**Background**

A university gait laboratory retrains walking after a stroke. It needs a wearable exoskeleton for the right leg that assists the knee and leaves hip and ankle free. The laboratory fits it to its own patients, changes wearers between sessions and will try other joint set-ups later. We expect to build two a year.

We are a small machine builder with milling, turning, sheet work, welding and printing. Outside suppliers cast, mould, cut gears, heat-treat, coat, sew and make circuit boards.

**Goals**

- Knee assistance: 15 N m rated, 25 N m peak, 328 degrees a second.
- Carry 3.3 kg at the lower leg's attachment with the lower leg held level.
- Show knee torque in steps of 0.7 N m or finer.
- Hold the knee's angle if power fails.
- Take the knee drive off without dismantling the leg.
- Last a million strides at rated torque, reversed in each stride.

**Constraints**

- Wearers of 1.65 to 1.90 m: hip to knee and knee to ankle each 400 to 460 mm. Hip height adjusts by 20 mm, depth and width by 15 mm either way.
- Movement: hip 25 degrees back to 100 forward, knee 0 to 90, ankle 15 either way, with mechanical stops.
- The lower leg's attachment must follow 8 mm of slip along the leg.
- Mass on the wearer: at most 10 kg.
- No rigid part more than 260 mm outward of the lower leg's centreline, to clear the treadmill frame.
- The laboratory's rack supplies 24 V, 5 A as a mean and 15 A peak, and holds drive and computer.
- The shoe is the laboratory's orthopaedic model, right, size 42, with a 28 mm sole that may be slotted. In it the ankle's axis lies 100 mm above the floor.
- Indoors, dry, with lint and sweat near the joints.
- Build cost: at most 15,000 euros, without the rack.

---

**What the leg asks of the frame**

1. **The frame runs down the outer side only.** A second upright inside the knee would meet the other leg. The price is twist: the lower leg's centre lies 81 mm beside the frame's tubes. The shank shell sits 206 mm below the knee when the link is shut, so 15 N m gives 15 / 0.206 = 73 N there, and 73 × 0.081 = 5.9 N m of twist. At peak this is 9.8 N m. Extending the shank lowers both.

2. **The frame's weight goes to the floor in stance.** A sole plate in the slotted heel carries it. In swing it hangs on a belt through the pelvic arm.

**A knee drive that holds without current**

3. **A worm drive, with the motor lying level above the knee.** A motor on the knee's axis, with a planetary or strain-wave reducer, is the alternative. Joint, motor and motor encoder would reach 13 + 71 + 18 = 102 mm outward, and the output encoder adds 33. Of the 260 - 81 = 179 mm allowed, 44 mm would remain for reducer, brake and spring. Such a reducer also turns back when current fails, so it needs a stronger brake than a worm, which the cost aim doesn't favour. The single-start worm has a lead angle of atan(1/12) = 4.8 degrees and locks at rest. A power-off brake between the motor and its encoder backs it.

4. **150 teeth of module 1.** At the motor's permitted 8,200 rpm this gives 8,200 / 150 × 6 = 328 degrees a second. With a mesh efficiency of 0.58 at slow walking speed, the 150 W brushed motor gives 0.181 × 150 × 0.58 = 15.7 N m. From rest the mesh passes about 0.44, so 25 N m takes 25 / (150 × 0.44) = 0.38 N m at the motor. The coupling is rated at 1 N m. At about 0.03 N m per ampere that is 12.7 A.

5. **Worm and wheel are bought as a set.** A hob for two wheels a year doesn't pay. At peak the wheel pushes the worm endwise with 25 / 0.075 = 333 N. A double-row angular contact bearing takes this both ways, and a second bearing floats at the motor's end.

**Giving way through a gear that can't**

6. **A flat torsion spring sits between wheel and output.** A stiff drive with a torque sensor would measure well, but the wearer's leg would strike a locked gear. The spring gives, and its twist is the measurement. Its stiffness is estimated at 190 N m/rad, so one of the encoder's 2,000 counts is 2π / 2,000 × 190 = 0.60 N m. The same arms 12 mm thick would be half as stiff again: 0.90 N m a count, which misses the target.

7. **Its three serpentine arms are graded.** Bending is greatest where an arm meets the hub and in its last inner bend, so these are 2.7 and 2.8 mm wide. The first outer bend needs only 1.3 mm. The plate is 8 mm of 42CrMo4, hardened to 48 HRC and polished. A separate stop spider meets the spring's screw heads at 7.5 degrees, about 25 N m, and carries any overload.

8. **The output shaft plugs into the joint.** Six M4 screws clamp spring and spider to its collar without play. At the other end a 4 × 4 × 28 key bears on the axle over about 24 × 1.5 mm. At 25 N m it carries 25 / 0.00675 = 3.7 kN, or 103 MPa.

**Three joints from one pattern**

9. **Hip, knee and ankle share ring, axle, bearings and sensor.** Three special joints would each be made twice a year. The shared ring is made six times, with one set of programs and jigs. Its slot allows 145 degrees. One stop pin gives the hip -30 to 115, and two pins limit the knee to 0 to 100 and the ankle to ±20.

10. **The ring takes either a bearing plate or the knee drive.** Four M4 screws, put in from the leg's side through the disc, hold the drive. With it off, a plate and a retainer make the knee a free joint.

11. **Joint halves, axles and telescopes are 7075**, for strength at low mass. The gear case, the motor and foot brackets and most pelvic parts are 6061.

**Changing wearers without changing tubes**

12. **Each link telescopes by 80 mm.** Fixed tubes in 10 mm steps would take seven per link and a strip-down for each wearer. A 22 mm outer tube slides on 19 mm inner tubes. Band clamps press its slit ends inward and hold an estimated 400 N. A 4 mm cross pin in a slot stops twist and pull-out.

13. **The slotted tubes have a 4.5 mm wall.** The slots part the tube into two halves, which must carry the cuff's twist by bending. The unslotted inner tubes have a 2 mm wall.

14. **The hip's place is set at the pelvic arm.** Its post telescopes by 25 mm. Rows of holes at a 10 mm pitch set depth and width by 20 mm either way.

15. **The shank cuff floats by 10 mm.** A plain sliding collar would leave the twist to friction. Two ball bearings in tracks take it instead. The cuff weighs about 0.6 kg, or 6 N. A coil spring of 1.5 mm wire holds it up with about 8.5 N at the top and 14 N at the bottom (0.55 N/mm, compressed 15.5 and 25.5 mm).

**Leads that cross moving joints**

16. Motor, knee sensor and cuff force sensors plug in at a connector on the ankle drum. The two encoders, the brake and the hip and ankle sensors run straight to the floor plug. Leads that cross the knee have slack for the telescope. On the treadmill, leads to the floor can trip the wearer; they must run up the leg to the belt and hang from above there. This is missed: their clips, and their slack at knee and hip, have to be worked out.

**Making two a year**

- Joint halves, gear case, collars and blocks: milled from plate or bar; cross holes and side threads follow in jigs. No tooling pays at this volume.
- Axles, carrier, standoff, bushes and spacers: turned.
- Tubes: sawn, ground or honed, slotted and drilled.
- Torsion spring: milled soft, hardened between plates, ground and polished. The gaps between its arms leave room for the cutters.
- Cuff shells: laser-cut and rolled.
- Strap anchors, cuff bracket and shoe stay: printed in nylon powder. Hip cap: printed in filament.
- Liners, belt and straps: cut flat, glued or sewn.
- Bought: motor with brake, encoders, worm set, sealed bearings, couplings, clamps, magnets, connectors and shoe.

**Assembly and service**

1. Build the ankle joint with drum, connector and stirrup, and screw it to the shoe.
2. Press roller pin and rollers onto the shank's outer tube. Add spring, seat, collar and cuff.
3. Screw wheel, spring, spider and output shaft to the carrier and seat them in the gear case. Grease it, screw the worm in and shut the cover.
4. Add motor and output encoder, and calibrate the spring on the bench.
5. Join the knee's halves, plug the drive on, and fit its four screws, cap and draw screw.
6. Add thigh, hip, pelvic arm, belt and straps. Zero the sensors.

To remove the drive, first straighten the knee under power: without current it is locked, and when bent the disc covers the four screws. Then free the drive's leads at the ankle connector, the tape and the floor plug, take out the draw screw, cap and four screws, and pull it outward.

**Check against the brief**

- Rated torque: not shown. The 15.7 N m at slow walking speed is only 5% over, on an estimated mesh friction. The bench must prove it, or the motor must be stronger. From rest it takes 15 / (150 × 0.44 × 0.03) = 7.6 A. As a steady load it takes 6 A at the motor, over the drive's 5 A mean, and at full speed 6.9 A from the rack, over its 5 A mean, so it is for strides only. Steady running is missed: the laboratory has to say whether it needs it, and if so drive and supply must be larger.
- Peak torque: 25 N m within 15 A, to be tested.
- Speed: not shown yet, to be tested. The gearing suits 328 degrees a second, but at 0.03 N m per ampere 24 V turns the motor at no more than 24 / 0.03 = 800 rad/s. That is about 305 degrees a second at the knee, without load. For 859 rad/s (8,200 rpm) the motor needs 859 × 0.03 = 25.8 V. At that speed the mesh passes about 0.72, so 15 N m takes 15 / (150 × 0.72 × 0.03) = 4.6 A, and about 0.4 ohms of winding and leads lose 4.6 × 0.4 = 1.8 V. A step-up converter in the rack therefore feeds the drive 32 V. The drive passes about nine tenths, 28.8 V, against the 27.6 V needed. That is 4% to spare on estimated losses, so the converter's voltage is to be set by the test. A shunt regulator takes what the motor gives back as it slows, and the controller holds the motor to 8,200 rpm.
- 3.3 kg held level: met, by a brief lift above the rated torque and a hold without current. With the shank shut at 385 mm it asks an estimated 14.5 N m, and drawn out to 465 mm 19 N m. The shortest wearer's 400 mm then asks 14.5 + 4.5 × 15 / 80 = 15.3 N m. All are below the peak: the lift takes at most 19 / (150 × 0.44 × 0.03) = 9.6 A, and once level the worm holds the load, with the brake behind it.
- Torque steps: 0.60 N m, to be confirmed by calibration. Near zero torque the mesh's 0.2 mm of backlash blurs the reading by 0.2 / 75 × 190 = 0.5 N m. With the step that makes 1.1 N m, over the 0.7 asked, so a correction for backlash in the controller has to be worked out.
- Power failure: the worm locks at rest and the brake backs it, to be tested under vibration. The worm's 4.8 degrees lie only a little under the friction angle of about 6 degrees (friction 0.1). The moving mesh passes 0.58, over half, so without a brake a load could turn it back. The power-off brake has 60 / 150 = 0.4 N m, mesh friction left out, for the 60 N m that the hub screws' joint bears. The wearer then has only the spring's 7.5 degrees either way and may fall, so the treadmill must stop with the drive and an overhead harness hold the wearer. Both are missed: how the stop joins the treadmill's circuit, and what the harness hangs from, have to be agreed with the laboratory.
- Removable drive: met for the drive itself. Freeing its leads takes longer, because both encoders' cables run straight to the floor plug. They need plugs of their own at the drive, which the model lacks.
- A million strides: to be tested. The spring's estimated stress is 420 MPa against a limit of 480. Peak torque reversed each time would wear it out in about 90,000 cycles. Wear of the worm wheel, the key's seat and the motor's brushes is still to be calculated.
- Link lengths: met, 385 to 465 mm. Hip settings: met one at a time. The arm is tilted by 17 degrees, so height adjusts by 25 × cos 17° = 24 mm and depth by 19 mm either way; width adjusts by 20 mm either way. Together, height and depth are missed: 20 mm of height at every depth takes 20 × cos 17° + 30 × sin 17° = 28 mm of the post's 25, so its travel must grow by 3 mm.
- Joint ranges and stops: met, with hip -30 to 115 for -25 to 100, knee 0 to 100 for 0 to 90, and ankle ±20 for ±15. A drive that runs away into the knee's stop may reach about 165 N m at 24 V, and 165 × 32 / 24 = 220 N m at the converter's 32 V, which would mark the key's seat and slip the hub screws' clamped joint, good for 60 N m. Key, hub screws, shaft, coupling and pin hole are then inspected. To spare the wearer, a separate monitor must cut the power first. This is missed: its limits of angle, speed and current have to be worked out.
- Cuff slip: the travel of 10 mm is enough, and 8 mm of it takes 23.5 × 0.55 = 13 N along the leg. At 73 N of pressure that takes friction of 13 / 73 = 0.18. A spring of 3 mm wire, at 7.5 N/mm and compressed 5.5 mm at the top, would take 13.5 × 7.5 = 101 N and friction of 101 / 73 = 1.4. Whether the cuff follows or slides on the skin is to be tested.
- Mass: budget 8.0 kg, with an estimate of 9.0 kg as made, both with about 0.2 kg for the brake. Under 10 kg, to be weighed.
- Outward reach: met, 153 + 81 = 234 mm at the output encoder.
- Shoe and ankle height: met. The axis lies 100 mm above the floor, and the 5 mm sole plate sits 13 mm up in the 28 mm sole.
- Rack: the motor's peak of 12.7 A flows from rest, at a few volts. The rack would give most for 25 N m at full speed: 25 / (150 × 0.72 × 0.03) = 7.7 A at 25.8 + 7.7 × 0.4 = 28.9 V, or 223 W. With a tenth lost in the drive and a tenth in the converter, that is 223 / 0.81 / 24 = 11.5 A. The brake adds about 0.4 A, so the peak is within 15 A. Steady rated torque at full speed would take 4.6 × 27.6 / 0.81 / 24 + 0.4 = 6.9 A, over the 5 A mean; the mean over a stride is to be measured.
- Lint and sweat: bearings are sealed and the gear case is shut. The sensor boards' bays are open at the rear, so sweat there is to be tested, and the boards must be lacquered. Bare aluminium near the skin is to be watched, and anodised where sweat reaches it. Neither coat is in the model.
- Cost: not costed. Prices and hours must be added up against the 15,000 euros before release. The shared joints, bought worm set and brushed motor serve it; the brake doesn't.

**A knee that may lock in mid-stride**

Monitor, treadmill stop, harness and hanging leads aren't in the model that follows. All four hold up its release.

design.py (build123d, millimetres) builds the pieces and their assembly, and ends with product, the parts list, where each made piece names the folder of its shop programs. Its other words: bodies: what moves as one, the first standing still; joins: how the copies of a body hold; joints: a tree, each at 0 in the pose drawn; after: joints that move first; holds_by: the pair that keeps a setting, or hand, or load; stops: copies that meet at the end of a range; couples: gears, screws, belts and cables; springs: their two ends; cables: drawn only; order: each copy with the way it comes from, and how far; show: about six seconds of the product at work; stands: false if it is held, hung or bolted down; mounted: what a wall, door or bench holds; slings: cloth or cord fast to two bodies; yearly: how many are made in a year; spec: the ratings, loads, sizes and flows of such a product; drives: what moves each axis; tools: tool points with their payload; tolerances: datums, sizes and fits that matter, by piece. Part 1 of 4:

FILE: design.py
"""Modular lower limb rehabilitation exoskeleton: the right leg, with a series elastic knee."""
from collections import namedtuple
from functools import cache
from math import asin, atan2, copysign, cos, degrees, hypot, pi, radians, sin, sqrt, tan

from build123d import *


# ---- Skeleton: x is forward, the tubes lie in y = 0 and the wearer's leg toward +y
ANKLE_Z, LINK = 100, 385
KNEE_Z, HIP_Z = ANKLE_Z + LINK, ANKLE_Z + 2 * LINK
PELVIC_TILT = 17
HIP_RANGE, KNEE_RANGE, ANKLE_RANGE = (-30, 115), (0, 100), (-20, 20)
LINK_TRAVEL, POST_TRAVEL, CUFF_TRAVEL = 80, 25, 10  # for wearers up to 1.90 m

# ---- Threads, holes and fits
PITCH = {2: 0.4, 3: 0.5, 4: 0.7, 5: 0.8}
CLEAR = {2: 2.2, 3: 3.4, 4: 4.5, 5: 5.5}
SUNK_HEAD = 2.24  # ISO 10642, in diameters
POINT = tan(radians(31))  # a 118 degree drill's point, in radii
LEAD_IN, EDGE_BREAK, SLIP, PIN_GRIP, BEARING_GRIP = 0.5, 0.3, 0.04, 0.02, 0.01

# ---- Free joint, shared by hip, knee and ankle: z points away from the leg, y up
DRUM_D, HALF, RING_FACE, DISC_FACE = 85, 13, -4.5, -6
LUG_W, LUG_ROOT, RING_LUG, DISC_LUG, RING_FLARE, CORNER_R = 32, 44, 82, 94, 20, 8.5
LUG_POCKET, LUG_POCKET_AT, LUG_POCKET_DEPTH = 18, 58, 2
LUG_ARCH, LUG_ARCH_DEPTH, RIM_HOLE_D, RIM_HOLE_Z = (21, 17), 1, 3, 5
SOCKET_D, SOCKET_DEPTH, TUBE_IN = 19.05, 25, 24
CROSS_AT, CROSS_D = (7, 17), 3.2
JOINT_BEARING, BEARING_AT, LIP_D = (25, 37, 7), (-3, 8), 33  # 6805
BEARING_TOP = BEARING_AT[1] + JOINT_BEARING[2]
SPACER_AT = BEARING_AT[0] + JOINT_BEARING[2]
PILOT_D, FLANGE_D, FLANGE_T, SHAFT_D = 28, 66, 4, 12  # the flange backs the stop pins
FLANGE_SCREWS = (18.5, range(0, 360, 60))  # radius and angles
RETAINER_SCREWS = (9.5, (60, 180, 300))
RING_SCREWS = (28, (30, 150, 210, 330))
MODULE_SCREWS, MODULE_SEAT, MODULE_HEAD_D = (37, (8, 26, 154, 172)), 0, 7.5  # put in from the leg's side, through the disc
RETAINER_T, PLATE_D, PLATE_T = 6, 72, 7
STOP_R, STOP_PIN, STOP_SLOT = 35, (6, 12), 6.5
STOP_ARC = (HIP_RANGE[1] - HIP_RANGE[0]) / 2
HIP_PINS = (270 - STOP_ARC - HIP_RANGE[0] - PELVIC_TILT,)
KNEE_PINS = (270 + STOP_ARC, 270 - STOP_ARC + KNEE_RANGE[1])
ANKLE_PINS = (270 + STOP_ARC - ANKLE_RANGE[1], 270 - STOP_ARC - ANKLE_RANGE[0])
MAGNET, MAGNET_SUNK = (44, 60, 3.5), 2.5
CHIP_R = 33.5  # beside the magnet's rim, where its field turns: 36 mT along the radius and 20 across, for a chip that needs 15
BAY_W, BAY_END, BAY_Y, BAY_FLOOR, BAY_CORNER, INSULATOR_T = 18, 19, 30.5, 0.75, 3, 0.25  # open to the rear
CABLE_WAY, CABLE_X, LEAD_D, LEAD_Z, LEAD_OVER = (9, 8), 20, 3, -2.5, 59  # beside the lug, clear of the other half's sweep
TIE, TIE_HEAD, LUG_TIE_AT, MOTOR_TIE_AT = (2.5, 1), 4, 47, -61
BOARD, BOARD_CORNER, BOARD_X, BOARD_HOLE = (29, 17.5, 1.6), 2.5, -3.7, (-11.3, -5.5)
RING_POCKETS, RING_POCKET_W, RING_POCKET_FLOOR = ((58, 122), (178, 182), (238, 302), (-2, 2)), 12, 2.5  # between the bearing plate's screws
CAP_D, CAP_FROM, CAP_TO, CAP_WALL = 92, 14, 42, 2.4
ANKLE_DRUM_D, ANKLE_DRUM_TO, ANKLE_DRUM_END = 80, 50, 5
DRUM_SCREW_Z, DRUM_SCREW_ANGLES, CONNECTOR_SCREWS = 17, (150, 210, 0), ((0, 18), (0, -18))

# ---- Knee actuator, in the knee's frame
CASE_D, CASE_FROM, CASE_TO, CASE_FLOOR, CAVITY_D = 170, 18, 60, 4, 155
BOSS_D, BOSS_TO, CHAMBER_W, CHAMBER_TOP = 55, 81, 112, 108
CHAMBER_ROOMS, CASE_WALL = ((68, 96), (38, 103)), 4
WALL_RELIEFS = ((32, 46), (134, 148), (167, 193), (212, 238), (257, 283), (302, 328), (-13, 13))  # between the screw bosses
COVER_T, GASKET_T, COVER_TO, COVER_BOSS_W = 2.5, 0.5, 20.5, 10
COVER_FACE = CASE_FROM - GASKET_T
SHAFT_SEAL = (28, 35, 4)
COVER_SCREWS = (80.7, (22.5, 157.5, 202.5, 247.5, 292.5, 337.5))
CHAMBER_SCREWS = ((24, 102), (-24, 102))
GEAR_Z = (CASE_FROM + CASE_TO) / 2
MODULE, TEETH, PRESSURE, BACKLASH, WHEEL_T = 1, 150, 20, 0.2, 8
WORM_PITCH_D, WORM_LENGTH, WORM_SHANK_D = 12, 32, 10  # a lead angle of 4.8 degrees
LEAD, WHEEL_R = pi * MODULE, TEETH * MODULE / 2
THROAT_R, WHEEL_RIM_R = 75.8, 76.8  # the teeth's tips in the middle and at the faces
WORM_Y = WHEEL_R + WORM_PITCH_D / 2
WORM_SHAFT, WORM_STUB_D, WORM_THREAD = (-71, 68), 6, (49, 55.5)
WORM_BEARING, WORM_SEAT, WORM_SPACER, WORM_NUT = (8, 22, 11), 37, (12, 3), (8, 13, 4)  # 30/8 takes the thrust both ways
WORM_BEARING_TO = WORM_SEAT + WORM_BEARING[2]
TAIL_BEARING, TAIL_SEAT = (8, 19, 6), 40  # 698, free to slide in its bore
WORM_CAP, WORM_CAP_T, WORM_CAP_PITCH, WORM_CAP_UP, WORM_CAP_BORE = (36, 34), 3, 26, 4.5, 18
BRACKET_T, BRACKET_FROM, MOTOR_X = 5, -32, -91
BRACKET_SCREWS = [(x, GEAR_Z + side * 15) for x in (-38, -50) for side in (-1, 1)]
MOTOR_D, MOTOR_LENGTH, MOTOR_PILOT, MOTOR_SCREWS = 40, 71, 15, (13, (30, 150, 270))
MOTOR_BRAKE = (40, 36)  # diameter and length, between motor and encoder
MOTOR_ENCODER, COUPLING_X, COUPLING, COUPLING_SCREW_AT = (32, 18), -72, (16, 22), 7.5
FLAT_DEPTH, FLAT_LENGTH, MOTOR_SHAFT_TO = 0.5, 9, 17  # a flat on each shaft in the motor's coupling
MAIN_BEARING, MAIN_AT, MAIN_LIP_D = (17, 40, 17.5), 58, 34  # 3203
MAIN_TOP = MAIN_AT + MAIN_BEARING[2]
PILOT_BEARING, PILOT_AT = (6, 13, 5), 47  # 686
PILOT_SEAT = PILOT_BEARING[1] - BEARING_GRIP / 2
SPRING_R1, SPRING_R2, SPRING_R3, SPRING_R4, SPRING_R5, ARM_W, SPRING_T = 62.5, 52.5, 15, 2.8, 5.3, 2, 8
ARM_HUB_W, ARM_BEND_W, ARM_RING_W = 2.7, (1.3, 2.2, 2, 2.2, 1.5, 2.8), 1.5  # from hub to ring; over the nominal width where the arm is bent hardest
SPRING_Z = GEAR_Z - 1
OUTER_BEND_AT = 43  # leaves room for a 2 mm cutter inside the ring
ARM_FAN = 2 * degrees(asin((SPRING_R5 + ARM_W / 2) / OUTER_BEND_AT))
ARM_SPAN = 6 * ARM_FAN
SPRING_LUG_R, SPRING_LUG_W, SPRING_SCREWS = 69, 28, (57.5, (90, 210, 330))
WHEEL_SCREWS = (68, range(0, 360, 60))
HUB_SCREWS, HUB_SCREW_THREAD = (10.5, range(0, 360, 60)), 8.5  # in place of a key: their grip carries 60 N m without play
WIND_UP, SPIDER_T, SPIDER_GAP, SPIDER_ARM_W, SPIDER_EYE, SPIDER_EYE_ARC, LUG_HEAD_D = 7.5, 5, 1, (18, 5), (7.5, 14), 8.75, 7
CARRIER_D, CARRIER_WEB, CARRIER_BACK, CARRIER_END, CARRIER_BORE, HUB_THREAD = 144, 45, 48, 85, 10, 16
CARRIER_RIM, CARRIER_BOSS, CARRIER_HOLES, CARRIER_HOLE_D = 2 * SPRING_R1 - 0.02, (38, 51), (36, range(0, 360, 60)), 24
STEADY_BEARING = (6, 12, 4)  # MR126, 33.5 from the pilot bearing: a tilting moment of 6 N m puts 180 N on each, and they bear 295 and 440
STEADY_AT, STEADY_SEAT = CARRIER_END - STEADY_BEARING[2], STEADY_BEARING[1] - BEARING_GRIP / 2
SHAFT_FROM, SHAFT_STEP, SHAFT_TO, CENTRE_HOLE, SHAFT_FIT = -16.5, 43, 94, (2.3, 2), SHAFT_D - 0.02
SHAFT_FACE = SPRING_Z - SPRING_T / 2 - SPIDER_T
SHAFT_CAP, DRAW_THREAD = (20, 4), 9
KEY, KEY_SEAT, KEYWAY_TO = 4, 3.5, 7.8  # DIN 6885 for a 12 mm shaft
AXLE_KEY = (-1, 28)  # middle and length
STANDOFF_TO, STANDOFF_END, STANDOFF_BORE, STANDOFF_SCREWS, STANDOFF_SUNK = 120, 4, 37, (23.5, (90, 210, 330)), 10
ACCESS_Z, ACCESS_D, ACCESS_ANGLE = 104.5, 6, 20
STANDOFF_GROOVE = (BOSS_D - 1, 88, 1)  # diameter, place and width
ENCODER_D, ENCODER_LENGTH, ENCODER_PILOT, ENCODER_SCREWS = 40, 33, 20, (15, (30, 150, 270))

# ---- Telescopic links and cuff collars, z up
OUTER_D, INNER_D, INNER_WALL, LINK_GAP = 22, 19, 2, 2
OUTER_WALL = (OUTER_D - SOCKET_D) / 2
SLOTTED_WALL = 4.5  # the guide slots part a tube in two, and its halves carry the cuffs' twist
OUTER_LENGTH = LINK - RING_LUG - DISC_LUG - LINK_GAP
STUB_LENGTH, SLIDE_LENGTH, GUIDE_AT, GUIDE_D, GUIDE_SLOT = 74, 157, 20, 4, 4.2
SLIT, SLIT_X = (2, 15), (-6.5, 6.5)
CLAMP_AT, CLAMP_W = 6, 9
COLLAR = [(14, -28), (32, -11), (32, 13), (16, 36)]  # front half of the outline
COLLAR_H, COLLAR_BORE, CUFF_SCREWS, FACET_HOLE = 45, 26, (18, 24), (3, 2.5)
THIGH_CUFF_Z, SHANK_CUFF_Z = 622, 268
COLLAR_POCKETS, COLLAR_POCKET_DEPTH = ((20, 13.5, 15), (19, -11, 13)), 41  # x, y and diameter
BUSH_HEAD, BUSH_TAIL, BUSH_BORE, CUFF_SLOT = (36, 9), 4, OUTER_D + 0.15, 5.5
COLLAR_PIN, COLLAR_PIN_Z = (5, 50), (1, 15)
ROLLER, ROLLER_Y, ROLLER_Z, ROLLER_PIN = (5, 16, 5), 20, -13.5, (5, 50)  # 625
ROLLER_PIN_THREAD, FLOAT_HEAD_D, FLOAT_SLOT_W = 6, 5.5, 6  # the head of an M3 screw in the pin's end runs in a slot behind the shell
TRACK, TRACK_CORNER, TRACK_NECK = (ROLLER[1] + 0.06, 11.6), 3.1, 7
TRACK_TOP = ROLLER_Z + CUFF_TRAVEL + ROLLER[1] / 2 + 0.5
SADDLE_T, SADDLE_H, SADDLE_SCREW_Z = 6, 21, -12
SEAT_Z, SEAT_D, SEAT_H, SEAT_PIN = 194, 42, 15, 40
COIL_D, COIL_WIRE, COIL_FREE, COIL_TURNS = 30, 1.5, 52, 4  # little more than the cuff's weight
COIL_LENGTH = SHANK_CUFF_Z - COLLAR_H / 2 - SEAT_Z - SEAT_H

# ---- Pelvic arm
ELBOW_AT, ELBOW_H, ELBOW_W, ELBOW_NOSE, ELBOW_TAIL, ELBOW_EDGE = 128, 28, 30, 14, 42, 3
BELT_Y, BELT_BACK = 22, -150
SIDE_REACH = (ELBOW_AT * sin(radians(PELVIC_TILT)) - BELT_BACK + BELT_Y) / cos(radians(PELVIC_TILT))
SIDE_BLOCK_AT, BACK_BLOCK_AT, BACK_REACH = 104, 175, 220
SETTINGS = range(-20, 21, CROSS_AT[1] - CROSS_AT[0])  # rows of holes set the hip's depth and width
SLEEVE_SEAT_D = OUTER_D + 0.05
PLUG_SEAT = (INNER_D - 2 * INNER_WALL, 8.5)  # diameter and depth
SIDE_SOCKET_DEPTH, SIDE_TUBE_IN = 24, 23  # the drill's point stays clear of the sleeve's seat
BELT_BLOCK = [(22, 16), (-22, 16), (-22, -12), (-4, -40), (22, -40)]
BLOCK_POCKET, BLOCK_POCKET_CORNER = (36, 24), 5.5  # toward the belt
BELT_SPACER, BELT_HOLE = (5.3, 8, 3), 7.7  # the screws draw up on these with the belt squeezed by a quarter
BELT_SCREWS, STOP_RING = ((12, -20), (4, -32)), (35, 10)

# ---- Foot
FOOT_W, SOLE_PLATE_Z, SOLE_PLATE_T, SOLE_PLATE_Y = 56, 13, 5, (-26, 116)
FOOT_Z = SOLE_PLATE_Z + SOLE_PLATE_T
FOOT_OUT, FOOT_H, FOOT_WALL, FOOT_FLOOR, GUSSET, FOOT_CORNER = -22, 34, 9, 7, 5, 5.5
TONGUE_SCREWS, PLATE_SCREWS = ((-14, 44), (14, 44), (0, 32)), ((-14, -13), (14, -13))
SHOE_Y, SOLE_H, STAY_Y = 90, 28, 38
SHOE_SUNK = 3  # keeps the screws' heads from under the heel
SHOE_SCREWS, STAY_SCREWS = ((0, SHOE_Y - 14), (0, SHOE_Y + 14)), ((6, 30), (20, 30))
LAST = [(-68, 8, 52), (-62, 20, 66), (-48, 31, 72), (-20, 38, 74), (15, 40, 80), (50, 42, 78), (90, 46, 60),
        (125, 49, 45), (157, 45, 36), (182, 34, 29), (198, 20, 20), (204, 8, 10)]  # x, half width, height
SHOE_STRAPS, SHOE_STRAP_W = (36, 70, 104), 28
SHOE_RING, SHOE_RING_WIRE, SHOE_RINGS = (11, 32), 2, ((68, 102, 25), (94, 89, 26), (124, 76.4, 19))  # x, z and slope

# ---- Cuffs and harness. A band starts at x, y along a heading, with its thickness on the right;
# a step is a straight length, or (angle, inside radius) with left turns positive.
Band = namedtuple("Band", "x y heading steps thick width")


def walk(band):
    """Point and heading at the start of a band, and at the middle and end of each step."""
    at, heading = Vector(band.x, band.y), band.heading
    stations = [(at, heading)]
    for step in band.steps:
        for _ in range(2):
            turn, chord = 0, 0
            if isinstance(step, tuple):
                turn = step[0] / 2
                chord = 2 * (step[1] + band.thick * (turn < 0)) * sin(radians(abs(turn) / 2))
            at = at + Vector(chord or step / 2, 0).rotate(Axis.Z, heading + turn / 2)
            heading += turn
            stations.append((at, heading))
    return stations


def symmetric(y, heading, half, thick, width, other=None):
    """The band that runs both ways from (0, y) by the steps of one half; its first half may have other steps."""
    other = other or half
    end, way = walk(Band(0, y, heading, other, thick, width))[-1]
    return Band(-end.X, end.Y, -way, [*other[:0:-1], 2 * half[0], *half[1:]], thick, width)


def folded_back(turn, radius, gap):
    """A strap's steps round its bar and back over its last curve, which they clear by a gap."""
    over, bar = radius + STRAP_T, BAR_D / 2
    run = sqrt(BAR_LEAD ** 2 + (over + bar) ** 2 - (over + gap - bar) ** 2)
    past = degrees(atan2(run, over + gap - bar) - atan2(BAR_LEAD, over + bar))
    return [BAR_LEAD, (-180 - past, bar), run, (past - turn, over + gap)]


def hook_tape(strap, steps):
    """Lies under the first steps of a strap's tail."""
    at = Vector(strap.x, strap.y) + Vector(0, -strap.thick).rotate(Axis.Z, strap.heading)
    return Band(at.X, at.Y, strap.heading, [(s[0], s[1] - HOOK_T) if isinstance(s, tuple) else s for s in strap.steps[:steps]], HOOK_T, strap.width)


def film(turn, radius, length):
    """A force-sensing strip at the end of a shell's front curve, where the leg presses"""
    span = degrees(FILM_W / radius)
    at, heading = walk(Band(CUFF_FLAT, CUFF_Y + FILM_T, 0, [(turn - span, radius - FILM_T)], 0, 0))[-1]
    return Band(at.X, at.Y, heading, [(span, radius - FILM_T)], FILM_T, length)


SHELL_T, STRAP_T, STRAP_W, BAR_D, BAR_OUT, ANCHOR_T, ANCHOR_H = 2, 2, 50, 7, 9, 4, 8
CLINCH_HOLE, FOAM_HOLE, FILM_W, FILM_T = 5.4, 9, 15, 0.5
CUFF_FLAT, CUFF_Y = COLLAR[-1][0], COLLAR[-1][1] + SHELL_T
BAR_LEAD, HOOK_T, SEAM = 5, 1, 0.1
WING_ANGLE, WING_R, WING, WRAP_T, WRAP_R, WRAP_FLAT = 40, 40, 30, 4, (50, 78), 16
WING_RUN = WING + BAR_OUT + BAR_LEAD
THIGH_FORM = walk(Band(0, CUFF_Y, 0, [CUFF_FLAT, (WING_ANGLE, WING_R), WING_RUN, (90 - WING_ANGLE, WRAP_R[0]), WRAP_FLAT, (90, WRAP_R[1])], 0, 0))
WING_ROOT, THIGH_FRONT, THIGH_INSIDE = THIGH_FORM[4][0], THIGH_FORM[9][0], THIGH_FORM[-1][0]
THIGH_SHELL = symmetric(CUFF_Y, 0, [CUFF_FLAT, (WING_ANGLE, WING_R), WING], SHELL_T, 160)
THIGH_WRAP = symmetric(CUFF_Y + WRAP_T, 0, [CUFF_FLAT, (WING_ANGLE, WING_R - WRAP_T), WING_RUN, (90 - WING_ANGLE, WRAP_R[0] - WRAP_T),
                                           WRAP_FLAT, (90, WRAP_R[1] - WRAP_T), THIGH_INSIDE.X - 2], WRAP_T, 200)
# A strap's rear end is sewn down; its front tail, 150 long on the thigh and 110 on the shank, hooks anywhere on the strap's pile.
THIGH_HALF, THIGH_CURVE = [THIGH_INSIDE.X, (90, WRAP_R[1]), WRAP_FLAT], (90 - WING_ANGLE, WRAP_R[0])
THIGH_SEWN, THIGH_HOOKED = ([*THIGH_HALF, THIGH_CURVE, *folded_back(*THIGH_CURVE, gap), WRAP_FLAT, (-lap, WRAP_R[1] + STRAP_T + gap)]
                            for gap, lap in ((SEAM, 25), (HOOK_T, 60)))
THIGH_STRAP = symmetric(THIGH_INSIDE.Y, 180, THIGH_SEWN, STRAP_T, STRAP_W, THIGH_HOOKED)
THIGH_CORNER, WRAP_Z, STRAP_AT, THIGH_ANCHOR_SCREWS = 18, 652, (32, -32), ((-22, 0),)
SHIN_R, SHIN_FLAT, CALF_R, LINER_T, SHANK_CORNER = 43, 24, 35, 10, 4
SHIN_RUN = SHIN_FLAT + BAR_OUT + BAR_LEAD
SHANK_SHELL = symmetric(CUFF_Y, 0, [CUFF_FLAT, (90, SHIN_R), SHIN_FLAT], SHELL_T, 94)
SHANK_LINER = symmetric(CUFF_Y + LINER_T, 0, [CUFF_FLAT, (90, SHIN_R - LINER_T), SHIN_RUN, (30, CALF_R - LINER_T), 2], LINER_T, 120)
LINER_RIM = symmetric(CUFF_Y, 0, [CUFF_FLAT, (90, SHIN_R), SHIN_RUN, (30, CALF_R), 2], 8, 16)
CALF_FLAT, CALF_CURVE = CUFF_FLAT + SHIN_R - CALF_R, (90, CALF_R)
SHANK_SEWN, SHANK_HOOKED = ([CALF_FLAT, CALF_CURVE, *folded_back(*CALF_CURVE, gap), lap] for gap, lap in ((SEAM, 2), (HOOK_T, 45)))
SHANK_STRAP = symmetric(CUFF_Y + SHIN_R + SHIN_RUN + CALF_R, 180, SHANK_SEWN, STRAP_T, STRAP_W, SHANK_HOOKED)
SHANK_SHELL_Z, LINER_Z, SHANK_ANCHOR_SCREWS = 279, 283, ((-10, 15), (-10, -15))
THIGH_FILM, SHANK_FILM, THIGH_FILM_Z, SHANK_FILM_Z = film(WING_ANGLE, WING_R, 100), film(90, SHIN_R, 100), 592, 282
BELT_T, BELT_Z, BELT_W, BELT_R, BELT_WING, BELT_FRONT, BELT_FAR_R = 4, 1012, 160, 50, 76, 84, 120
BELT_KNEE = WING_ROOT.X - (WING_ROOT.Y - BELT_Y) / tan(radians(WING_ANGLE)) - BELT_R * tan(radians(WING_ANGLE / 2))
BELT_CORNER = walk(Band(BELT_KNEE, BELT_Y, 0, [(WING_ANGLE, BELT_R), BELT_WING, (90 - WING_ANGLE, BELT_R)], 0, 0))[-1][0]
BELT = Band(BELT_CORNER.X - BELT_T, BELT_CORNER.Y + BELT_FRONT / 2 + 2, 90,
            [BELT_FRONT / 2 - 2, (90, BELT_FAR_R - BELT_T), BELT_CORNER.X - BELT_BACK - 2 * BELT_FAR_R, (90, BELT_FAR_R - BELT_T),
             BELT_CORNER.Y + BELT_FRONT - BELT_Y - BELT_R, (90, BELT_R - BELT_T), BELT_KNEE - BELT_BACK - BELT_R,
             (WING_ANGLE, BELT_R - BELT_T), BELT_WING, (90 - WING_ANGLE, BELT_R - BELT_T), BELT_FRONT / 2 - 2], BELT_T, BELT_W)
BELT_HOOKS, BELT_FLAP = (Band(BELT_CORNER.X + off, BELT_CORNER.Y, 90, [BELT_FRONT, (70, BELT_FAR_R + off), 2], thick, 100)
                         for off, thick in ((0, HOOK_T), (HOOK_T, STRAP_T)))
BELT_STRAP, BELT_STRAP_Z = Band(-20, 0, 0, [28, (-20, 8), 2.7, (20, 8), 69], STRAP_T, STRAP_W), 1010
HANGER_TOP, HANGER_LAP, HANGER_TAB, HANGER_FALL, HANGER_R, TAIL_TOP = 1085, 160, 40, 165, 10, 965
FRONT_HANGER = [(14, 712), (42, 712), (46, 750), (76, 800), (86, HANGER_TOP), (24, HANGER_TOP)]
HANGER_STEP = -THIGH_FRONT.X - BELT_BACK
HANGER_SLANT = degrees(atan2(HANGER_STEP, HANGER_FALL))
HANGER_RUN = hypot(HANGER_STEP, HANGER_FALL) - (2 * HANGER_R + STRAP_T) * tan(radians(HANGER_SLANT / 2))
REAR_HANGER = Band(BELT_BACK, HANGER_TOP, -90, [HANGER_LAP, (HANGER_SLANT, HANGER_R), HANGER_RUN, (-HANGER_SLANT, HANGER_R), HANGER_TAB], STRAP_T, STRAP_W)

# ---- Frames
FLIP = Rot(180, 0, 0)
HIP, KNEE, ANKLE = (Pos(0, 0, z) * Rot(90, 0, 0) for z in (HIP_Z, KNEE_Z, ANKLE_Z))
DISCS, RINGS = (HIP, KNEE, ANKLE), (HIP * Rot(0, 0, -PELVIC_TILT), KNEE, ANKLE)
WORM_AXIS = Pos(0, WORM_Y, GEAR_Z) * Rot(0, 90, 0)
WORM = KNEE * WORM_AXIS
MOTOR = WORM * Pos(0, 0, MOTOR_X)
MOTOR_COUPLING, ENCODER_COUPLING = WORM * Pos(0, 0, COUPLING_X) * Rot(0, 0, 180), KNEE * Pos(0, 0, ACCESS_Z - COUPLING_SCREW_AT) * Rot(0, 0, ACCESS_ANGLE)
BOARD_PLACE = Pos(BOARD_X, BAY_Y, BAY_FLOOR) * FLIP
BOARD_SCREW = BOARD_PLACE * Pos(*BOARD_HOLE)
LINK_FEET = (Pos(0, 0, KNEE_Z + RING_LUG), Pos(0, 0, ANKLE_Z + RING_LUG))
THIGH_CUFF, SHANK_CUFF, SHANK_SHELL_AT = (Pos(0, 0, z) for z in (THIGH_CUFF_Z, SHANK_CUFF_Z, SHANK_SHELL_Z))
ROLLER_AXES = [SHANK_CUFF * Pos(0, 0, ROLLER_Z) * Rot(side * 90, 0, 0) for side in (1, -1)]
WING_FACE = Pos(WING_ROOT) * Rot(0, 0, WING_ANGLE)
POST = Pos(0, 0, HIP_Z) * Rot(0, PELVIC_TILT, 0)
ELBOW = POST * Pos(0, 0, ELBOW_AT)
SLEEVE = POST * Pos(0, 0, RING_LUG + LINK_GAP)
REAR_ELBOW = ELBOW * Plane((-SIDE_REACH, 0, 0), (0, -1, 0), (-1, 0, 0)).location
BELT_BLOCKS = (ELBOW * Pos(-SIDE_BLOCK_AT, 0, 0), Pos(REAR_ELBOW.position) * Pos(0, BACK_BLOCK_AT, 0) * Rot(0, 0, -90))


# ---- Features that many pieces share
def facing(origin, way):
    """A place on a face whose outward normal is way."""
    return Plane(origin, z_dir=way).location


def circle_of(pattern, z=0):
    radius, angles = pattern
    return [Rot(0, 0, a) * Pos(radius, 0, z) for a in angles]


def radial(radius, angle, z):
    return Rot(0, 0, angle) * facing((radius, 0, z), (1, 0, 0))


def half_section(points):
    """The face through (diameter, z) corners, to be revolved about z."""
    return Face(Wire.make_polygon([(d / 2, 0, z) for d, z in points]))


def turned(points, edge=LEAD_IN):
    """Revolves (diameter, z) corners; those with a third figure get that share of the chamfer."""
    corners = []
    for before, here, after in zip([points[-1], *points], points, [*points[1:], points[0]]):
        at = Vector(here[0] / 2, here[1])
        ways = [(Vector(p[0] / 2, p[1]) - at).normalized() * edge * here[2] for p in (before, after)] if len(here) > 2 else [Vector()]
        corners += [(2 * (at + way).X, (at + way).Y) for way in ways]
    revolve(half_section(corners), Axis.Z)


def sleeve(bore, outside, length, z=0, edge=0.3):
    turned([(bore, z, 1), (outside, z, 1), (outside, z + length, 1), (bore, z + length, 1)], edge)


def bored(places, steps):
    """Cuts a hole of (diameter, depth) steps below each place."""
    with Locations(*places):
        add(Solid.revolve(half_section([(0, 0), *((d, -z) for d, z in steps), *[(0, -steps[-1][1])] * (steps[-1][0] > 0)]), 360, Axis.Z), mode=Mode.SUBTRACT)


def drilled(places, d, depth):
    bored(places, [(d, 0), (d, depth)])


def seat(places, d, depth):
    """A bore with a lead-in."""
    bored(places, [(d + 2 * LEAD_IN, 0), (d, LEAD_IN), (d, depth)])


def tapped(places, d, depth):
    """A blind thread, drilled three pitches deeper."""
    core, bottom = d - PITCH[d], depth + 3 * PITCH[d]
    bored(places, [(d, 0), (d, depth), (core, depth), (core, bottom), (0, bottom + POINT * core / 2)])


def countersunk(places, d, depth, hole=None):
    hole = hole or CLEAR[d]
    bored(places, [(SUNK_HEAD * d, 0), (hole, (SUNK_HEAD * d - hole) / 2), (hole, depth)])


def cross_holes(places, half, width):
    """For M3 screws through a tube: clear in the near wall, tapped in the far one."""
    countersunk(places, 3, half, CROSS_D)
    drilled(places, 3, width)


def tube_socket(place, depth=SOCKET_DEPTH):
    bored([place], [(SOCKET_D + 2 * LEAD_IN, 0), (SOCKET_D, LEAD_IN), (SOCKET_D, depth), (0, depth + POINT * SOCKET_D / 2)])


def block(x, y, z, mode=Mode.ADD):
    """A box between pairs of coordinates."""
    with Locations((sum(x) / 2, sum(y) / 2, sum(z) / 2)):
        Box(abs(x[1] - x[0]), abs(y[1] - y[0]), abs(z[1] - z[0]), mode=mode)


def outline(points):
    """The face through points in the XY plane, looking up."""
    face = Face(Wire.make_polygon(points))
    return face if face.normal_at().Z > 0 else Face(Wire.make_polygon(points[::-1]))


def both_sides(points):
    return [*points, *((-x, y) for x, y in reversed(points))]


def band_section(band):
    left = [at for at, _ in walk(band)]
    right = [at + Vector(0, -band.thick).rotate(Axis.Z, heading) for at, heading in walk(band)]
    edges = [Edge.make_line(left[0], right[0]), Edge.make_line(left[-1], right[-1])]
    for side in (left, right):
        for k, step in enumerate(band.steps):
            a, b, c = side[2 * k:2 * k + 3]
            edges.append(Edge.make_three_point_arc(a, b, c) if isinstance(step, tuple) else Edge.make_line(a, c))
    face = Face(Wire.combine(edges)[0])
    return face if face.normal_at().Z > 0 else -face


def rolled(band, corner=0):
    """Extrudes a band to both sides of z = 0, and rounds its four corners."""
    body = extrude(band_section(band), band.width / 2, both=True)
    if corner:
        ends = [walk(band)[k][0] for k in (0, -1)]
        fillet([e for e in body.edges() if abs(e.length - band.thick) < 0.01
                and min(hypot(e.center().X - p.X, e.center().Y - p.Y) for p in ends) < band.thick], corner)


def shell_edges(shell):
    """Places on the outside of a shell at its front and rear edges, x pointing off the edge."""
    at, heading = walk(shell)[-1]
    along, out = Vector(1, 0).rotate(Axis.Z, heading), Vector(0, -1).rotate(Axis.Z, heading)
    at += out * shell.thick
    return [Plane((s * at.X, at.Y, 0), (s * along.X, along.Y, 0), (s * out.X, out.Y, 0)).location for s in (1, -1)]


def collar_facet(k, side, z):
    a, b = (Vector(side * x, y, z) for x, y in COLLAR[k:k + 2])
    return facing((a + b) / 2, (b - a).cross(Vector(0, 0, side)))


# ---- Where the screws sit
RING_CROSS = [facing((LUG_W / 2, RING_LUG - s, 0), (1, 0, 0)) for s in CROSS_AT]
DISC_CROSS = [facing((LUG_W / 2, s - DISC_LUG, 0), (1, 0, 0)) for s in CROSS_AT]
ELBOW_CROSS = [facing((x, -ELBOW_W / 2, z), (0, -1, 0)) for x, z in [*((0, s - ELBOW_H / 2) for s in CROSS_AT), *((s - ELBOW_TAIL, 0) for s in CROSS_AT)]]
BLOCK_CROSS = [facing((x, -ELBOW_W / 2, 0), (0, -1, 0)) for x in (-12, -2)]
BLOCK_TAPS = [facing((x, BELT_Y, z), (0, 1, 0)) for x, z in BELT_SCREWS]
BELT_SEATS = [at * p for at in BELT_BLOCKS for p in BLOCK_TAPS]
BELT_HOLES = [Pos(0, 0, -BELT_Z) * p * Pos(0, 0, BELT_T) for p in [*BELT_SEATS[:2], *(Pos(0, y, 0) * q for q in BELT_SEATS[2:] for y in SETTINGS[::2])]]
SLEEVE_SCREWS = ELBOW_CROSS[:2]
FIXED_CROSS = [*(RINGS[0] * p for p in RING_CROSS), *(at * p for at in (ELBOW, REAR_ELBOW) for p in ELBOW_CROSS[2:])]
SETTING_CROSS = [*(REAR_ELBOW * p for p in ELBOW_CROSS[:2]), *(at * p for at in BELT_BLOCKS for p in BLOCK_CROSS)]
PELVIC_CROSS = FIXED_CROSS + SETTING_CROSS
COVER_HOLES = [*circle_of(COVER_SCREWS), *(Pos(x, y) for x, y in CHAMBER_SCREWS)]
BRACKET_HOLES = [facing((x, CHAMBER_TOP, z), (0, 1, 0)) for x, z in BRACKET_SCREWS]
WORM_CAP_HOLES = [Pos(x * WORM_CAP_PITCH / 2, WORM_CAP_UP + y * WORM_CAP_PITCH / 2, CHAMBER_W / 2) for x in (-1, 1) for y in (-1, 1)]
TAIL_MOUTH = WORM_AXIS * FLIP * Pos(0, 0, CHAMBER_W / 2)
GREASE_HOLE = facing((0, CHAMBER_TOP, GEAR_Z), (0, 1, 0))
RIM_HOLE = radial(DRUM_D / 2, 270, RIM_HOLE_Z)
COLLAR_PIN_HOLES = [radial(COLLAR[1][0], 0, z) for z in COLLAR_PIN_Z]
FACET_HOLE_AT = collar_facet(2, 1, COLLAR_PIN_Z[1])
CUFF_TAPS = [facing((x * CUFF_SCREWS[0] / 2, CUFF_Y - SHELL_T, z * CUFF_SCREWS[1] / 2), (0, 1, 0)) for x in (-1, 1) for z in (-1, 1)]
CUFF_HOLES = [p * Pos(0, 0, SHELL_T) for p in CUFF_TAPS]
SADDLE_TAPS = [collar_facet(1, 1, SADDLE_SCREW_Z), collar_facet(1, -1, SADDLE_SCREW_Z)]
THIGH_ANCHORS = [Pos(0, 0, z) * p for z in STRAP_AT for p in shell_edges(THIGH_SHELL)]
SHANK_ANCHORS = shell_edges(SHANK_SHELL)
THIGH_ANCHOR_HOLES = [p * Pos(*s) for p in THIGH_ANCHORS for s in THIGH_ANCHOR_SCREWS]
SHANK_ANCHOR_HOLES = [p * Pos(*s) for p in SHANK_ANCHORS for s in SHANK_ANCHOR_SCREWS]
THIGH_NUTS, SHANK_NUTS = ([at * p * Pos(0, 0, -SHELL_T) * FLIP for p in holes] for at, holes in ((THIGH_CUFF, THIGH_ANCHOR_HOLES), (SHANK_SHELL_AT, SHANK_ANCHOR_HOLES)))
WRAP_HOLES = [Pos(0, 0, -WRAP_Z) * p * Pos(0, 0, WRAP_T) for p in [*(THIGH_CUFF * q for q in CUFF_HOLES), *THIGH_NUTS]]
LINER_HOLES = [Pos(0, 0, -LINER_Z) * p * Pos(0, 0, LINER_T) for p in [*(SHANK_CUFF * q for q in CUFF_HOLES), *SHANK_NUTS]]
TONGUE_HOLES = [Pos(x, z - ANKLE_Z, -HALF) * FLIP for x, z in TONGUE_SCREWS]
PLATE_HOLES = [Pos(x, y, SOLE_PLATE_Z) * FLIP for x, y in PLATE_SCREWS]

# ---- Pelvic tubes: place of one end, and length
POST_TUBE = (POST * Pos(0, 0, RING_LUG - TUBE_IN), ELBOW_AT + ELBOW_H / 2 - RING_LUG + TUBE_IN)
SIDE_TUBE = (ELBOW * Pos(SIDE_TUBE_IN - ELBOW_TAIL, 0, 0) * Rot(0, -90, 0), SIDE_REACH - ELBOW_TAIL + SIDE_TUBE_IN + ELBOW_H / 2 + SETTINGS[-1])
BACK_TUBE = (REAR_ELBOW * Pos(TUBE_IN - ELBOW_TAIL, 0, 0) * Rot(0, -90, 0), BACK_REACH - ELBOW_TAIL + TUBE_IN)
TUBE_ENDS = [place * Pos(0, 0, length) for place, length in (POST_TUBE, SIDE_TUBE, BACK_TUBE)]  # plugged
POST_SLEEVE = ELBOW_AT + ELBOW_H / 2 - RING_LUG - LINK_GAP
STUB_HOLES = [radial(INNER_D / 2, 0, TUBE_IN - s) for s in CROSS_AT]
GUIDE_HOLE = radial(INNER_D / 2, 0, TUBE_IN + GUIDE_AT)
SLIDE_SLOT = (TUBE_IN + LINK_GAP + GUIDE_AT, TUBE_IN + LINK_GAP + GUIDE_AT + LINK_TRAVEL)
POST_SLOT = (SLIDE_SLOT[0], SLIDE_SLOT[0] + POST_TRAVEL)
BUSH_SLOT = (-COLLAR_H / 2 - BUSH_TAIL - CUFF_SLOT, ROLLER_Z + CUFF_TRAVEL - (CUFF_SLOT - ROLLER_PIN[0]) / 2)
FLOAT_SLOT = (ROLLER_Z + (FLOAT_SLOT_W - FLOAT_HEAD_D) / 2, ROLLER_Z + CUFF_TRAVEL + 0.5)
ROLLER_HOLE = radial(OUTER_D / 2, 90, SHANK_CUFF_Z + ROLLER_Z - ANKLE_Z - RING_LUG)
LOCK_HOLES = [radial(OUTER_D / 2, 0, THIGH_CUFF_Z + z - KNEE_Z - RING_LUG) for z in COLLAR_PIN_Z]
SEAT_HOLE = radial(SEAT_D / 2, 0, ANKLE_Z + RING_LUG + GUIDE_AT - SEAT_Z)
GUIDE_HOLES = [radial(OUTER_D / 2, 0, z) for z in (GUIDE_AT, OUTER_LENGTH - GUIDE_AT)]


def tube_holes(tube):
    """Where the pelvic arm's cross screws enter one of its tubes, at every setting."""
    place, length = tube
    holes = set()
    for screws, shifts in ((FIXED_CROSS, (0,)), (SETTING_CROSS, SETTINGS)):
        for head in ((place.inverse() * p).position for p in screws):
            if 0 < head.Z < length and hypot(head.X, head.Y) < LUG_W / 2 + 0.1:
                holes |= {(round(head.Z + shift, 2), round(degrees(atan2(head.Y, head.X))) % 360) for shift in shifts}
    return [radial(INNER_D / 2, angle, z) for z, angle in sorted(holes)]


# ======== Free joints
def make_joint_ring():
    """The upper half of a joint: bearing bore, stop slot, sensor bay and tube lug."""
    with BuildPart() as ring:
        with BuildSketch(Plane.XY.offset(-HALF)) as plan:
            Circle(DRUM_D / 2)
            Rectangle(LUG_W, RING_LUG, align=(Align.CENTER, Align.MIN))
            fillet(plan.vertices().filter_by_position(Axis.Y, 1, LUG_ROOT), RING_FLARE)
        extrude(amount=2 * HALF)
        block((-DRUM_D, DRUM_D), (-DRUM_D, LUG_ROOT), (-HALF, RING_FACE), Mode.SUBTRACT)
        arc = STOP_ARC - degrees((STOP_SLOT - STOP_PIN[0]) / 2 / STOP_R)
        with BuildSketch(Plane.XY.offset(RING_FACE)):
            SlotArc(Edge.make_circle(STOP_R, start_angle=270 - arc, end_angle=270 + arc), STOP_SLOT)
            with Locations((BAY_END, BAY_Y)):
                RectangleRounded(DRUM_D, BAY_W, BAY_CORNER, align=(Align.MAX, Align.CENTER))
            with Locations((CABLE_X, BAY_Y + CABLE_WAY[0] / 2)):
                SlotCenterToCenter(*CABLE_WAY, rotation=90)
        extrude(amount=BAY_FLOOR - RING_FACE, mode=Mode.SUBTRACT)
        with BuildSketch(Plane.XY.offset(RING_POCKET_FLOOR)):
            for start, end in RING_POCKETS:
                SlotArc(Edge.make_circle(RING_SCREWS[0], start_angle=start, end_angle=end), RING_POCKET_W)
        extrude(amount=HALF, mode=Mode.SUBTRACT)
        seat([Pos(0, 0, HALF)], JOINT_BEARING[1], HALF - BEARING_AT[0])
        drilled([Pos(0, 0, HALF)], LIP_D, 2 * HALF)
        tapped(circle_of(RING_SCREWS, HALF), 5, 10.5)
        tapped([BOARD_SCREW], 2, 4)
        drilled(circle_of(MODULE_SCREWS, HALF), CLEAR[4], HALF - MODULE_SEAT)
        drilled(circle_of(MODULE_SCREWS, MODULE_SEAT), MODULE_HEAD_D, HALF)
        drilled([RIM_HOLE], RIM_HOLE_D, DRUM_D / 2 - RING_SCREWS[0])
        tube_socket(facing((0, RING_LUG, 0), (0, 1, 0)))
        cross_holes(RING_CROSS, LUG_W / 2, LUG_W)
    return ring.part


def disc_features(pins, tilts=(0,)):
    """Pilot bore, flange threads, stop pin holes, the way to the board's screw and the magnet groove of a joint's lower half."""
    seat([Pos(0, 0, -HALF) * FLIP], PILOT_D, HALF)
    drilled(circle_of(FLANGE_SCREWS, DISC_FACE), 4, HALF)
    drilled(circle_of((STOP_R, pins), DISC_FACE), STOP_PIN[0] - PIN_GRIP, HALF)
    drilled([Rot(0, 0, -tilt) * BOARD_SCREW * FLIP for tilt in tilts], CLEAR[4], 2 * HALF)
    inside, outside, floor = MAGNET[0] - 0.2, MAGNET[1] + 0.2, DISC_FACE - MAGNET_SUNK
    revolve(half_section([(inside, floor), (outside, floor), (outside, DISC_FACE), (inside, DISC_FACE)]), Axis.Z, mode=Mode.SUBTRACT)


def make_joint_disc():
    """The lower half of hip and knee; the holes that take pins set the range."""
    with BuildPart() as disc:
        with BuildSketch(Plane.XY.offset(-HALF)) as plan:
            Circle(DRUM_D / 2)
            Rectangle(LUG_W, DISC_LUG, align=(Align.CENTER, Align.MAX))
            fillet(plan.vertices().filter_by_position(Axis.Y, -LUG_ROOT, -1), CORNER_R)
        extrude(amount=2 * HALF)
        block((-DRUM_D, DRUM_D), (-LUG_ROOT, DRUM_D), (DISC_FACE, HALF), Mode.SUBTRACT)
        with BuildSketch(Plane.XY.offset(HALF)), Locations((0, -LUG_POCKET_AT)):
            RectangleRounded(LUG_POCKET, LUG_POCKET, 2.5)
        extrude(amount=-LUG_POCKET_DEPTH, mode=Mode.SUBTRACT)
        with BuildSketch(Plane.XY.offset(HALF)), Locations((0, -DISC_LUG)):
            SlotOverall(2 * LUG_ARCH[0], LUG_ARCH[1], rotation=90)
        extrude(amount=-LUG_ARCH_DEPTH, mode=Mode.SUBTRACT)
        disc_features(HIP_PINS + KNEE_PINS, (0, PELVIC_TILT))
        drilled(circle_of(MODULE_SCREWS, DISC_FACE), MODULE_HEAD_D, HALF)
        tube_socket(facing((0, -DISC_LUG, 0), (0, -1, 0)))
        cross_holes(DISC_CROSS, LUG_W / 2, LUG_W)
    return disc.part


def make_ankle_disc():
    with BuildPart() as disc:
        with BuildSketch(Plane.XY.offset(-HALF)) as plan:
            Circle(DRUM_D / 2)
            Rectangle(FOOT_W, ANKLE_Z - FOOT_Z - 1, align=(Align.CENTER, Align.MAX))
            fillet(plan.vertices().filter_by_position(Axis.Y, -LUG_ROOT, -1), CORNER_R)
        extrude(amount=HALF + DISC_FACE)
        disc_features(ANKLE_PINS)
        countersunk(TONGUE_HOLES, 5, HALF)
    return disc.part


def make_joint_axle():
    back, end, journal = -HALF - FLANGE_T, BEARING_TOP - 0.5, JOINT_BEARING[0] + BEARING_GRIP
    with BuildPart() as axle:
        turned([(SHAFT_D, back, 1), (FLANGE_D, back, 2), (FLANGE_D, -HALF), (PILOT_D - SLIP, -HALF), (PILOT_D - SLIP, BEARING_AT[0], 0.6),
                (journal, BEARING_AT[0]), (journal, end, 1), (SHAFT_D, end, 1)])
        countersunk([p * FLIP for p in circle_of(FLANGE_SCREWS, back)], 4, FLANGE_T)
        tapped(circle_of(RETAINER_SCREWS, end), 3, 7)
        block((0, KEYWAY_TO), (-KEY / 2, KEY / 2), (back, end), Mode.SUBTRACT)
    return axle.part


def make_inner_spacer():
    with BuildPart() as spacer:
        sleeve(JOINT_BEARING[0] + 0.1, PILOT_D + 0.5, BEARING_AT[1] - SPACER_AT, SPACER_AT)
    return spacer.part


def make_outer_spacer():
    with BuildPart() as spacer:
        sleeve(LIP_D, JOINT_BEARING[1] - 0.1, BEARING_AT[1] - SPACER_AT, SPACER_AT)
    return spacer.part

def make_axle_retainer():
    """Clamps the inner rings at hip and ankle; its centre thread takes the cap."""
    top, nose = BEARING_TOP + RETAINER_T, BEARING_TOP - 4
    with BuildPart() as retainer:
        turned([(0, nose), (SHAFT_D - 0.1, nose, 1), (SHAFT_D - 0.1, BEARING_TOP), (PILOT_D, BEARING_TOP), (PILOT_D, top, 1), (0, top)])
        drilled([Pos(0, 0, top)], 5, top - nose)
        drilled(circle_of(RETAINER_SCREWS, top), CLEAR[3], RETAINER_T)
    return retainer.part


def make_shaft_cap():
    """Its screw draws the output shaft's collar against the knee's inner rings"""
    d, thick = SHAFT_CAP
    with BuildPart() as cap:
        turned([(0, 0), (d, 0, 0.6), (d, thick, 3), (0, thick)])
        countersunk([Pos(0, 0, thick)], 5, thick)
    return cap.part


def make_bearing_plate():
    """Holds the outer rings of a joint that carries no actuator."""
    top, recess = HALF + PLATE_T, JOINT_BEARING[1] + 0.1
    with BuildPart() as plate:
        turned([(recess, HALF, 1), (PLATE_D - 0.1, HALF, 1), (PLATE_D - 0.1, top, 1), (LIP_D, top, 1), (LIP_D, BEARING_TOP + 0.1), (recess, BEARING_TOP + 0.1)])
        countersunk(circle_of(RING_SCREWS, top), 5, PLATE_T)
    return plate.part


def board_blank(thickness):
    with BuildPart() as blank:
        with BuildSketch():
            RectangleRounded(*BOARD[:2], BOARD_CORNER)
            with Locations(BOARD_HOLE):
                Circle(CLEAR[2] / 2, mode=Mode.SUBTRACT)
        extrude(amount=thickness)
    return blank.part


def make_sensor_board():
    """Reads the ring magnet from the side of the axle, and slides out of the closed joint with its plug"""
    return board_blank(BOARD[2])


def make_board_insulator():
    return board_blank(INSULATOR_T)


def make_hip_cap():
    """Its inner wall lands on the bearing plate if the rim is knocked."""
    foot, roof, inside = BEARING_TOP + RETAINER_T, CAP_TO - CAP_WALL, CAP_D - 2 * CAP_WALL
    landing = HALF + PLATE_T + 0.6
    with BuildPart() as cap:
        turned([(0, foot), (12, foot), (12, foot + 6), (24, roof), (inside, roof, 2), (inside, CAP_FROM), (CAP_D, CAP_FROM), (CAP_D, CAP_TO, 2), (0, CAP_TO)])
        turned([(PLATE_D - 3, landing), (PLATE_D, landing), (PLATE_D, roof), (PLATE_D - 3, roof)])
        countersunk([Pos(0, 0, CAP_TO)], 5, CAP_TO)
    return cap.part


def make_ankle_drum():
    roof = ANKLE_DRUM_TO - ANKLE_DRUM_END
    with BuildPart() as drum:
        turned([(PLATE_D, HALF, 1), (ANKLE_DRUM_D, HALF, 1), (ANKLE_DRUM_D, roof + 1, 1), (ANKLE_DRUM_D - 5, roof + 1),
                (ANKLE_DRUM_D - 5, ANKLE_DRUM_TO, 3), (20, ANKLE_DRUM_TO, 1), (20, roof - 1), (PLATE_D, roof - 1)])
        drilled([radial(ANKLE_DRUM_D / 2, a, DRUM_SCREW_Z) for a in DRUM_SCREW_ANGLES], 4, 6)
        drilled([Pos(x, y, ANKLE_DRUM_TO) for x, y in CONNECTOR_SCREWS], 4, ANKLE_DRUM_END + 1)
    return drum.part


# ======== Knee actuator
@cache
def case_plan():
    with BuildSketch(mode=Mode.PRIVATE) as plan:
        Circle(CASE_D / 2)
        Rectangle(CHAMBER_W, CHAMBER_TOP, align=(Align.CENTER, Align.MIN))
        fillet(plan.vertices().filter_by_position(Axis.Y, 1, CASE_D / 2), CORNER_R)  # the cutter's radius
    return plan.sketch


@cache
def room_plan():
    with BuildSketch(mode=Mode.PRIVATE) as plan:
        Circle(CAVITY_D / 2)
        for room in CHAMBER_ROOMS:
            RectangleRounded(*room, CORNER_R, align=(Align.CENTER, Align.MIN))
        for start, end in WALL_RELIEFS:
            SlotArc(Edge.make_circle(CASE_D / 2 - CASE_WALL - CORNER_R, start_angle=start, end_angle=end), 2 * CORNER_R)
    return plan.sketch


def make_gear_housing():
    floor, front = CASE_TO - CASE_FLOOR, WORM_AXIS * Pos(0, 0, CHAMBER_W / 2)
    with BuildPart() as housing:
        extrude(Pos(0, 0, CASE_FROM) * case_plan(), CASE_TO - CASE_FROM)
        chamfer(housing.edges().group_by(Axis.Z)[-1], 1)
        turned([(0, CASE_TO), (BOSS_D, CASE_TO), (BOSS_D, BOSS_TO, 1), (0, BOSS_TO)])
        extrude(Pos(0, 0, CASE_FROM) * room_plan(), floor - CASE_FROM, mode=Mode.SUBTRACT)
        block((-CASE_D, BRACKET_FROM), (CHAMBER_TOP - BRACKET_T, CHAMBER_TOP), (CASE_FROM, CASE_TO), Mode.SUBTRACT)
        seat([Pos(0, 0, BOSS_TO)], MAIN_BEARING[1], BOSS_TO - MAIN_AT)
        drilled([Pos(0, 0, BOSS_TO)], MAIN_LIP_D, BOSS_TO)
        seat([front], WORM_BEARING[1], CHAMBER_W / 2 - WORM_SEAT)
        seat([TAIL_MOUTH], TAIL_BEARING[1], CHAMBER_W)
        drilled([GREASE_HOLE], 5, CHAMBER_TOP - WORM_Y)
        tapped([WORM_AXIS * p for p in WORM_CAP_HOLES], 3, 6)
        tapped([Pos(0, 0, CASE_FROM) * p * FLIP for p in COVER_HOLES], 3, 6)
        tapped([p * Pos(0, 0, -BRACKET_T) for p in BRACKET_HOLES], 4, 8.5)
        tapped(circle_of(STANDOFF_SCREWS, BOSS_TO), 3, 7)
    return housing.part


def make_gear_cover():
    """Shuts the gear case on the bench; its pad centres on the knee's outer bearing and takes the module's screws."""
    back, spigot, (radius, angles) = COVER_FACE - COVER_T, CAVITY_D - SLIP, MODULE_SCREWS
    with BuildPart() as cover:
        extrude(Pos(0, 0, back) * case_plan(), COVER_T)
        chamfer(cover.edges().filter_by(Plane.XY), EDGE_BREAK)
        turned([(0, HALF), (DRUM_D, HALF, 1), (DRUM_D, back), (0, back)], EDGE_BREAK)
        turned([(spigot - 5, COVER_FACE), (spigot, COVER_FACE), (spigot, COVER_TO, 1), (spigot - 5, COVER_TO)])
        with BuildSketch(Plane.XY.offset(COVER_FACE)):
            Circle(SHAFT_SEAL[1] / 2 + 3)
            for start, end in (angles[:2], angles[2:]):
                SlotArc(Edge.make_circle(radius, start_angle=start, end_angle=end), COVER_BOSS_W)
        extrude(amount=COVER_TO - COVER_FACE)
        seat([Pos(0, 0, HALF) * FLIP], JOINT_BEARING[1] + SLIP, BEARING_TOP + 0.1 - HALF)
        seat([Pos(0, 0, COVER_TO)], *SHAFT_SEAL[1:])
        drilled([Pos(0, 0, COVER_TO)], LIP_D, COVER_TO)
        drilled(circle_of(MODULE_SCREWS, COVER_TO), 4, COVER_TO)
        countersunk([Pos(0, 0, back) * p * FLIP for p in COVER_HOLES], 3, COVER_T)
    return cover.part


def make_cover_gasket():
    """Oiled gasket paper"""
    with BuildPart() as gasket:
        extrude(Pos(0, 0, COVER_FACE) * (case_plan() - room_plan()), GASKET_T)
        drilled([Pos(0, 0, CASE_FROM) * p for p in COVER_HOLES], CLEAR[3], GASKET_T)
    return gasket.part


def make_gear_grease():
    """Packed round the worm, which carries it onto the wheel"""
    with BuildPart() as grease:
        extrude(Pos(0, 0, CASE_FROM) * room_plan(), CASE_TO - CASE_FLOOR - CASE_FROM)
        block((-CASE_D, CASE_D), (-CASE_D, CAVITY_D / 2 + 1), (0, CASE_TO), Mode.SUBTRACT)
        drilled([WORM_AXIS * Pos(0, 0, CHAMBER_W / 2)], WORM_PITCH_D + 3 * MODULE, CHAMBER_W)
        drilled([GREASE_HOLE], CLEAR[5], 8)
    return grease.part


def make_motor_bracket():
    under, face, foot = CHAMBER_TOP - BRACKET_T, MOTOR_X + BRACKET_T, WORM_Y - MOTOR_D / 2
    with BuildPart() as bracket:
        with BuildSketch(Plane.XY.offset(CASE_FROM)) as plan:
            add(outline([(BRACKET_FROM - 0.2, CHAMBER_TOP), (MOTOR_X, CHAMBER_TOP), (MOTOR_X, foot), (face, foot), (face, under), (BRACKET_FROM - 0.2, under)]))
            fillet(plan.vertices().sort_by_distance((face, under, 0))[0], 6.5)
        extrude(amount=CASE_TO - CASE_FROM)
        drilled([WORM_AXIS * Pos(0, 0, face)], MOTOR_PILOT, BRACKET_T)
        drilled([WORM_AXIS * p for p in circle_of(MOTOR_SCREWS, face)], CLEAR[3], BRACKET_T)
        countersunk(BRACKET_HOLES, 4, BRACKET_T)
    return bracket.part


def make_worm_cap():
    """Its spigot is faced to the measured depth of the worm bearing's outer ring, and holds it on its shoulder."""
    face, spigot = CHAMBER_W / 2, WORM_BEARING[1] - 0.1
    with BuildPart() as cap:
        with BuildSketch(Plane.XY.offset(face)), Locations((0, WORM_CAP_UP)):
            RectangleRounded(*WORM_CAP, 3)
        extrude(amount=WORM_CAP_T)
        turned([(WORM_CAP_BORE, WORM_BEARING_TO), (spigot, WORM_BEARING_TO, 1), (spigot, face), (WORM_CAP_BORE, face)])
        drilled([Pos(0, 0, face + WORM_CAP_T)], WORM_STUB_D + 1, WORM_CAP_T)
        drilled([p * Pos(0, 0, WORM_CAP_T) for p in WORM_CAP_HOLES], CLEAR[3], WORM_CAP_T)
    return cap.part


def make_worm_spacer():
    with BuildPart() as spacer:
        sleeve(WORM_BEARING[0] + 0.2, *WORM_SPACER)
    return spacer.part


def thread_half(radius):
    """Half the thickness of the worm's thread, along its axis."""
    return LEAD / 4 - (radius - WORM_PITCH_D / 2) * tan(radians(PRESSURE))
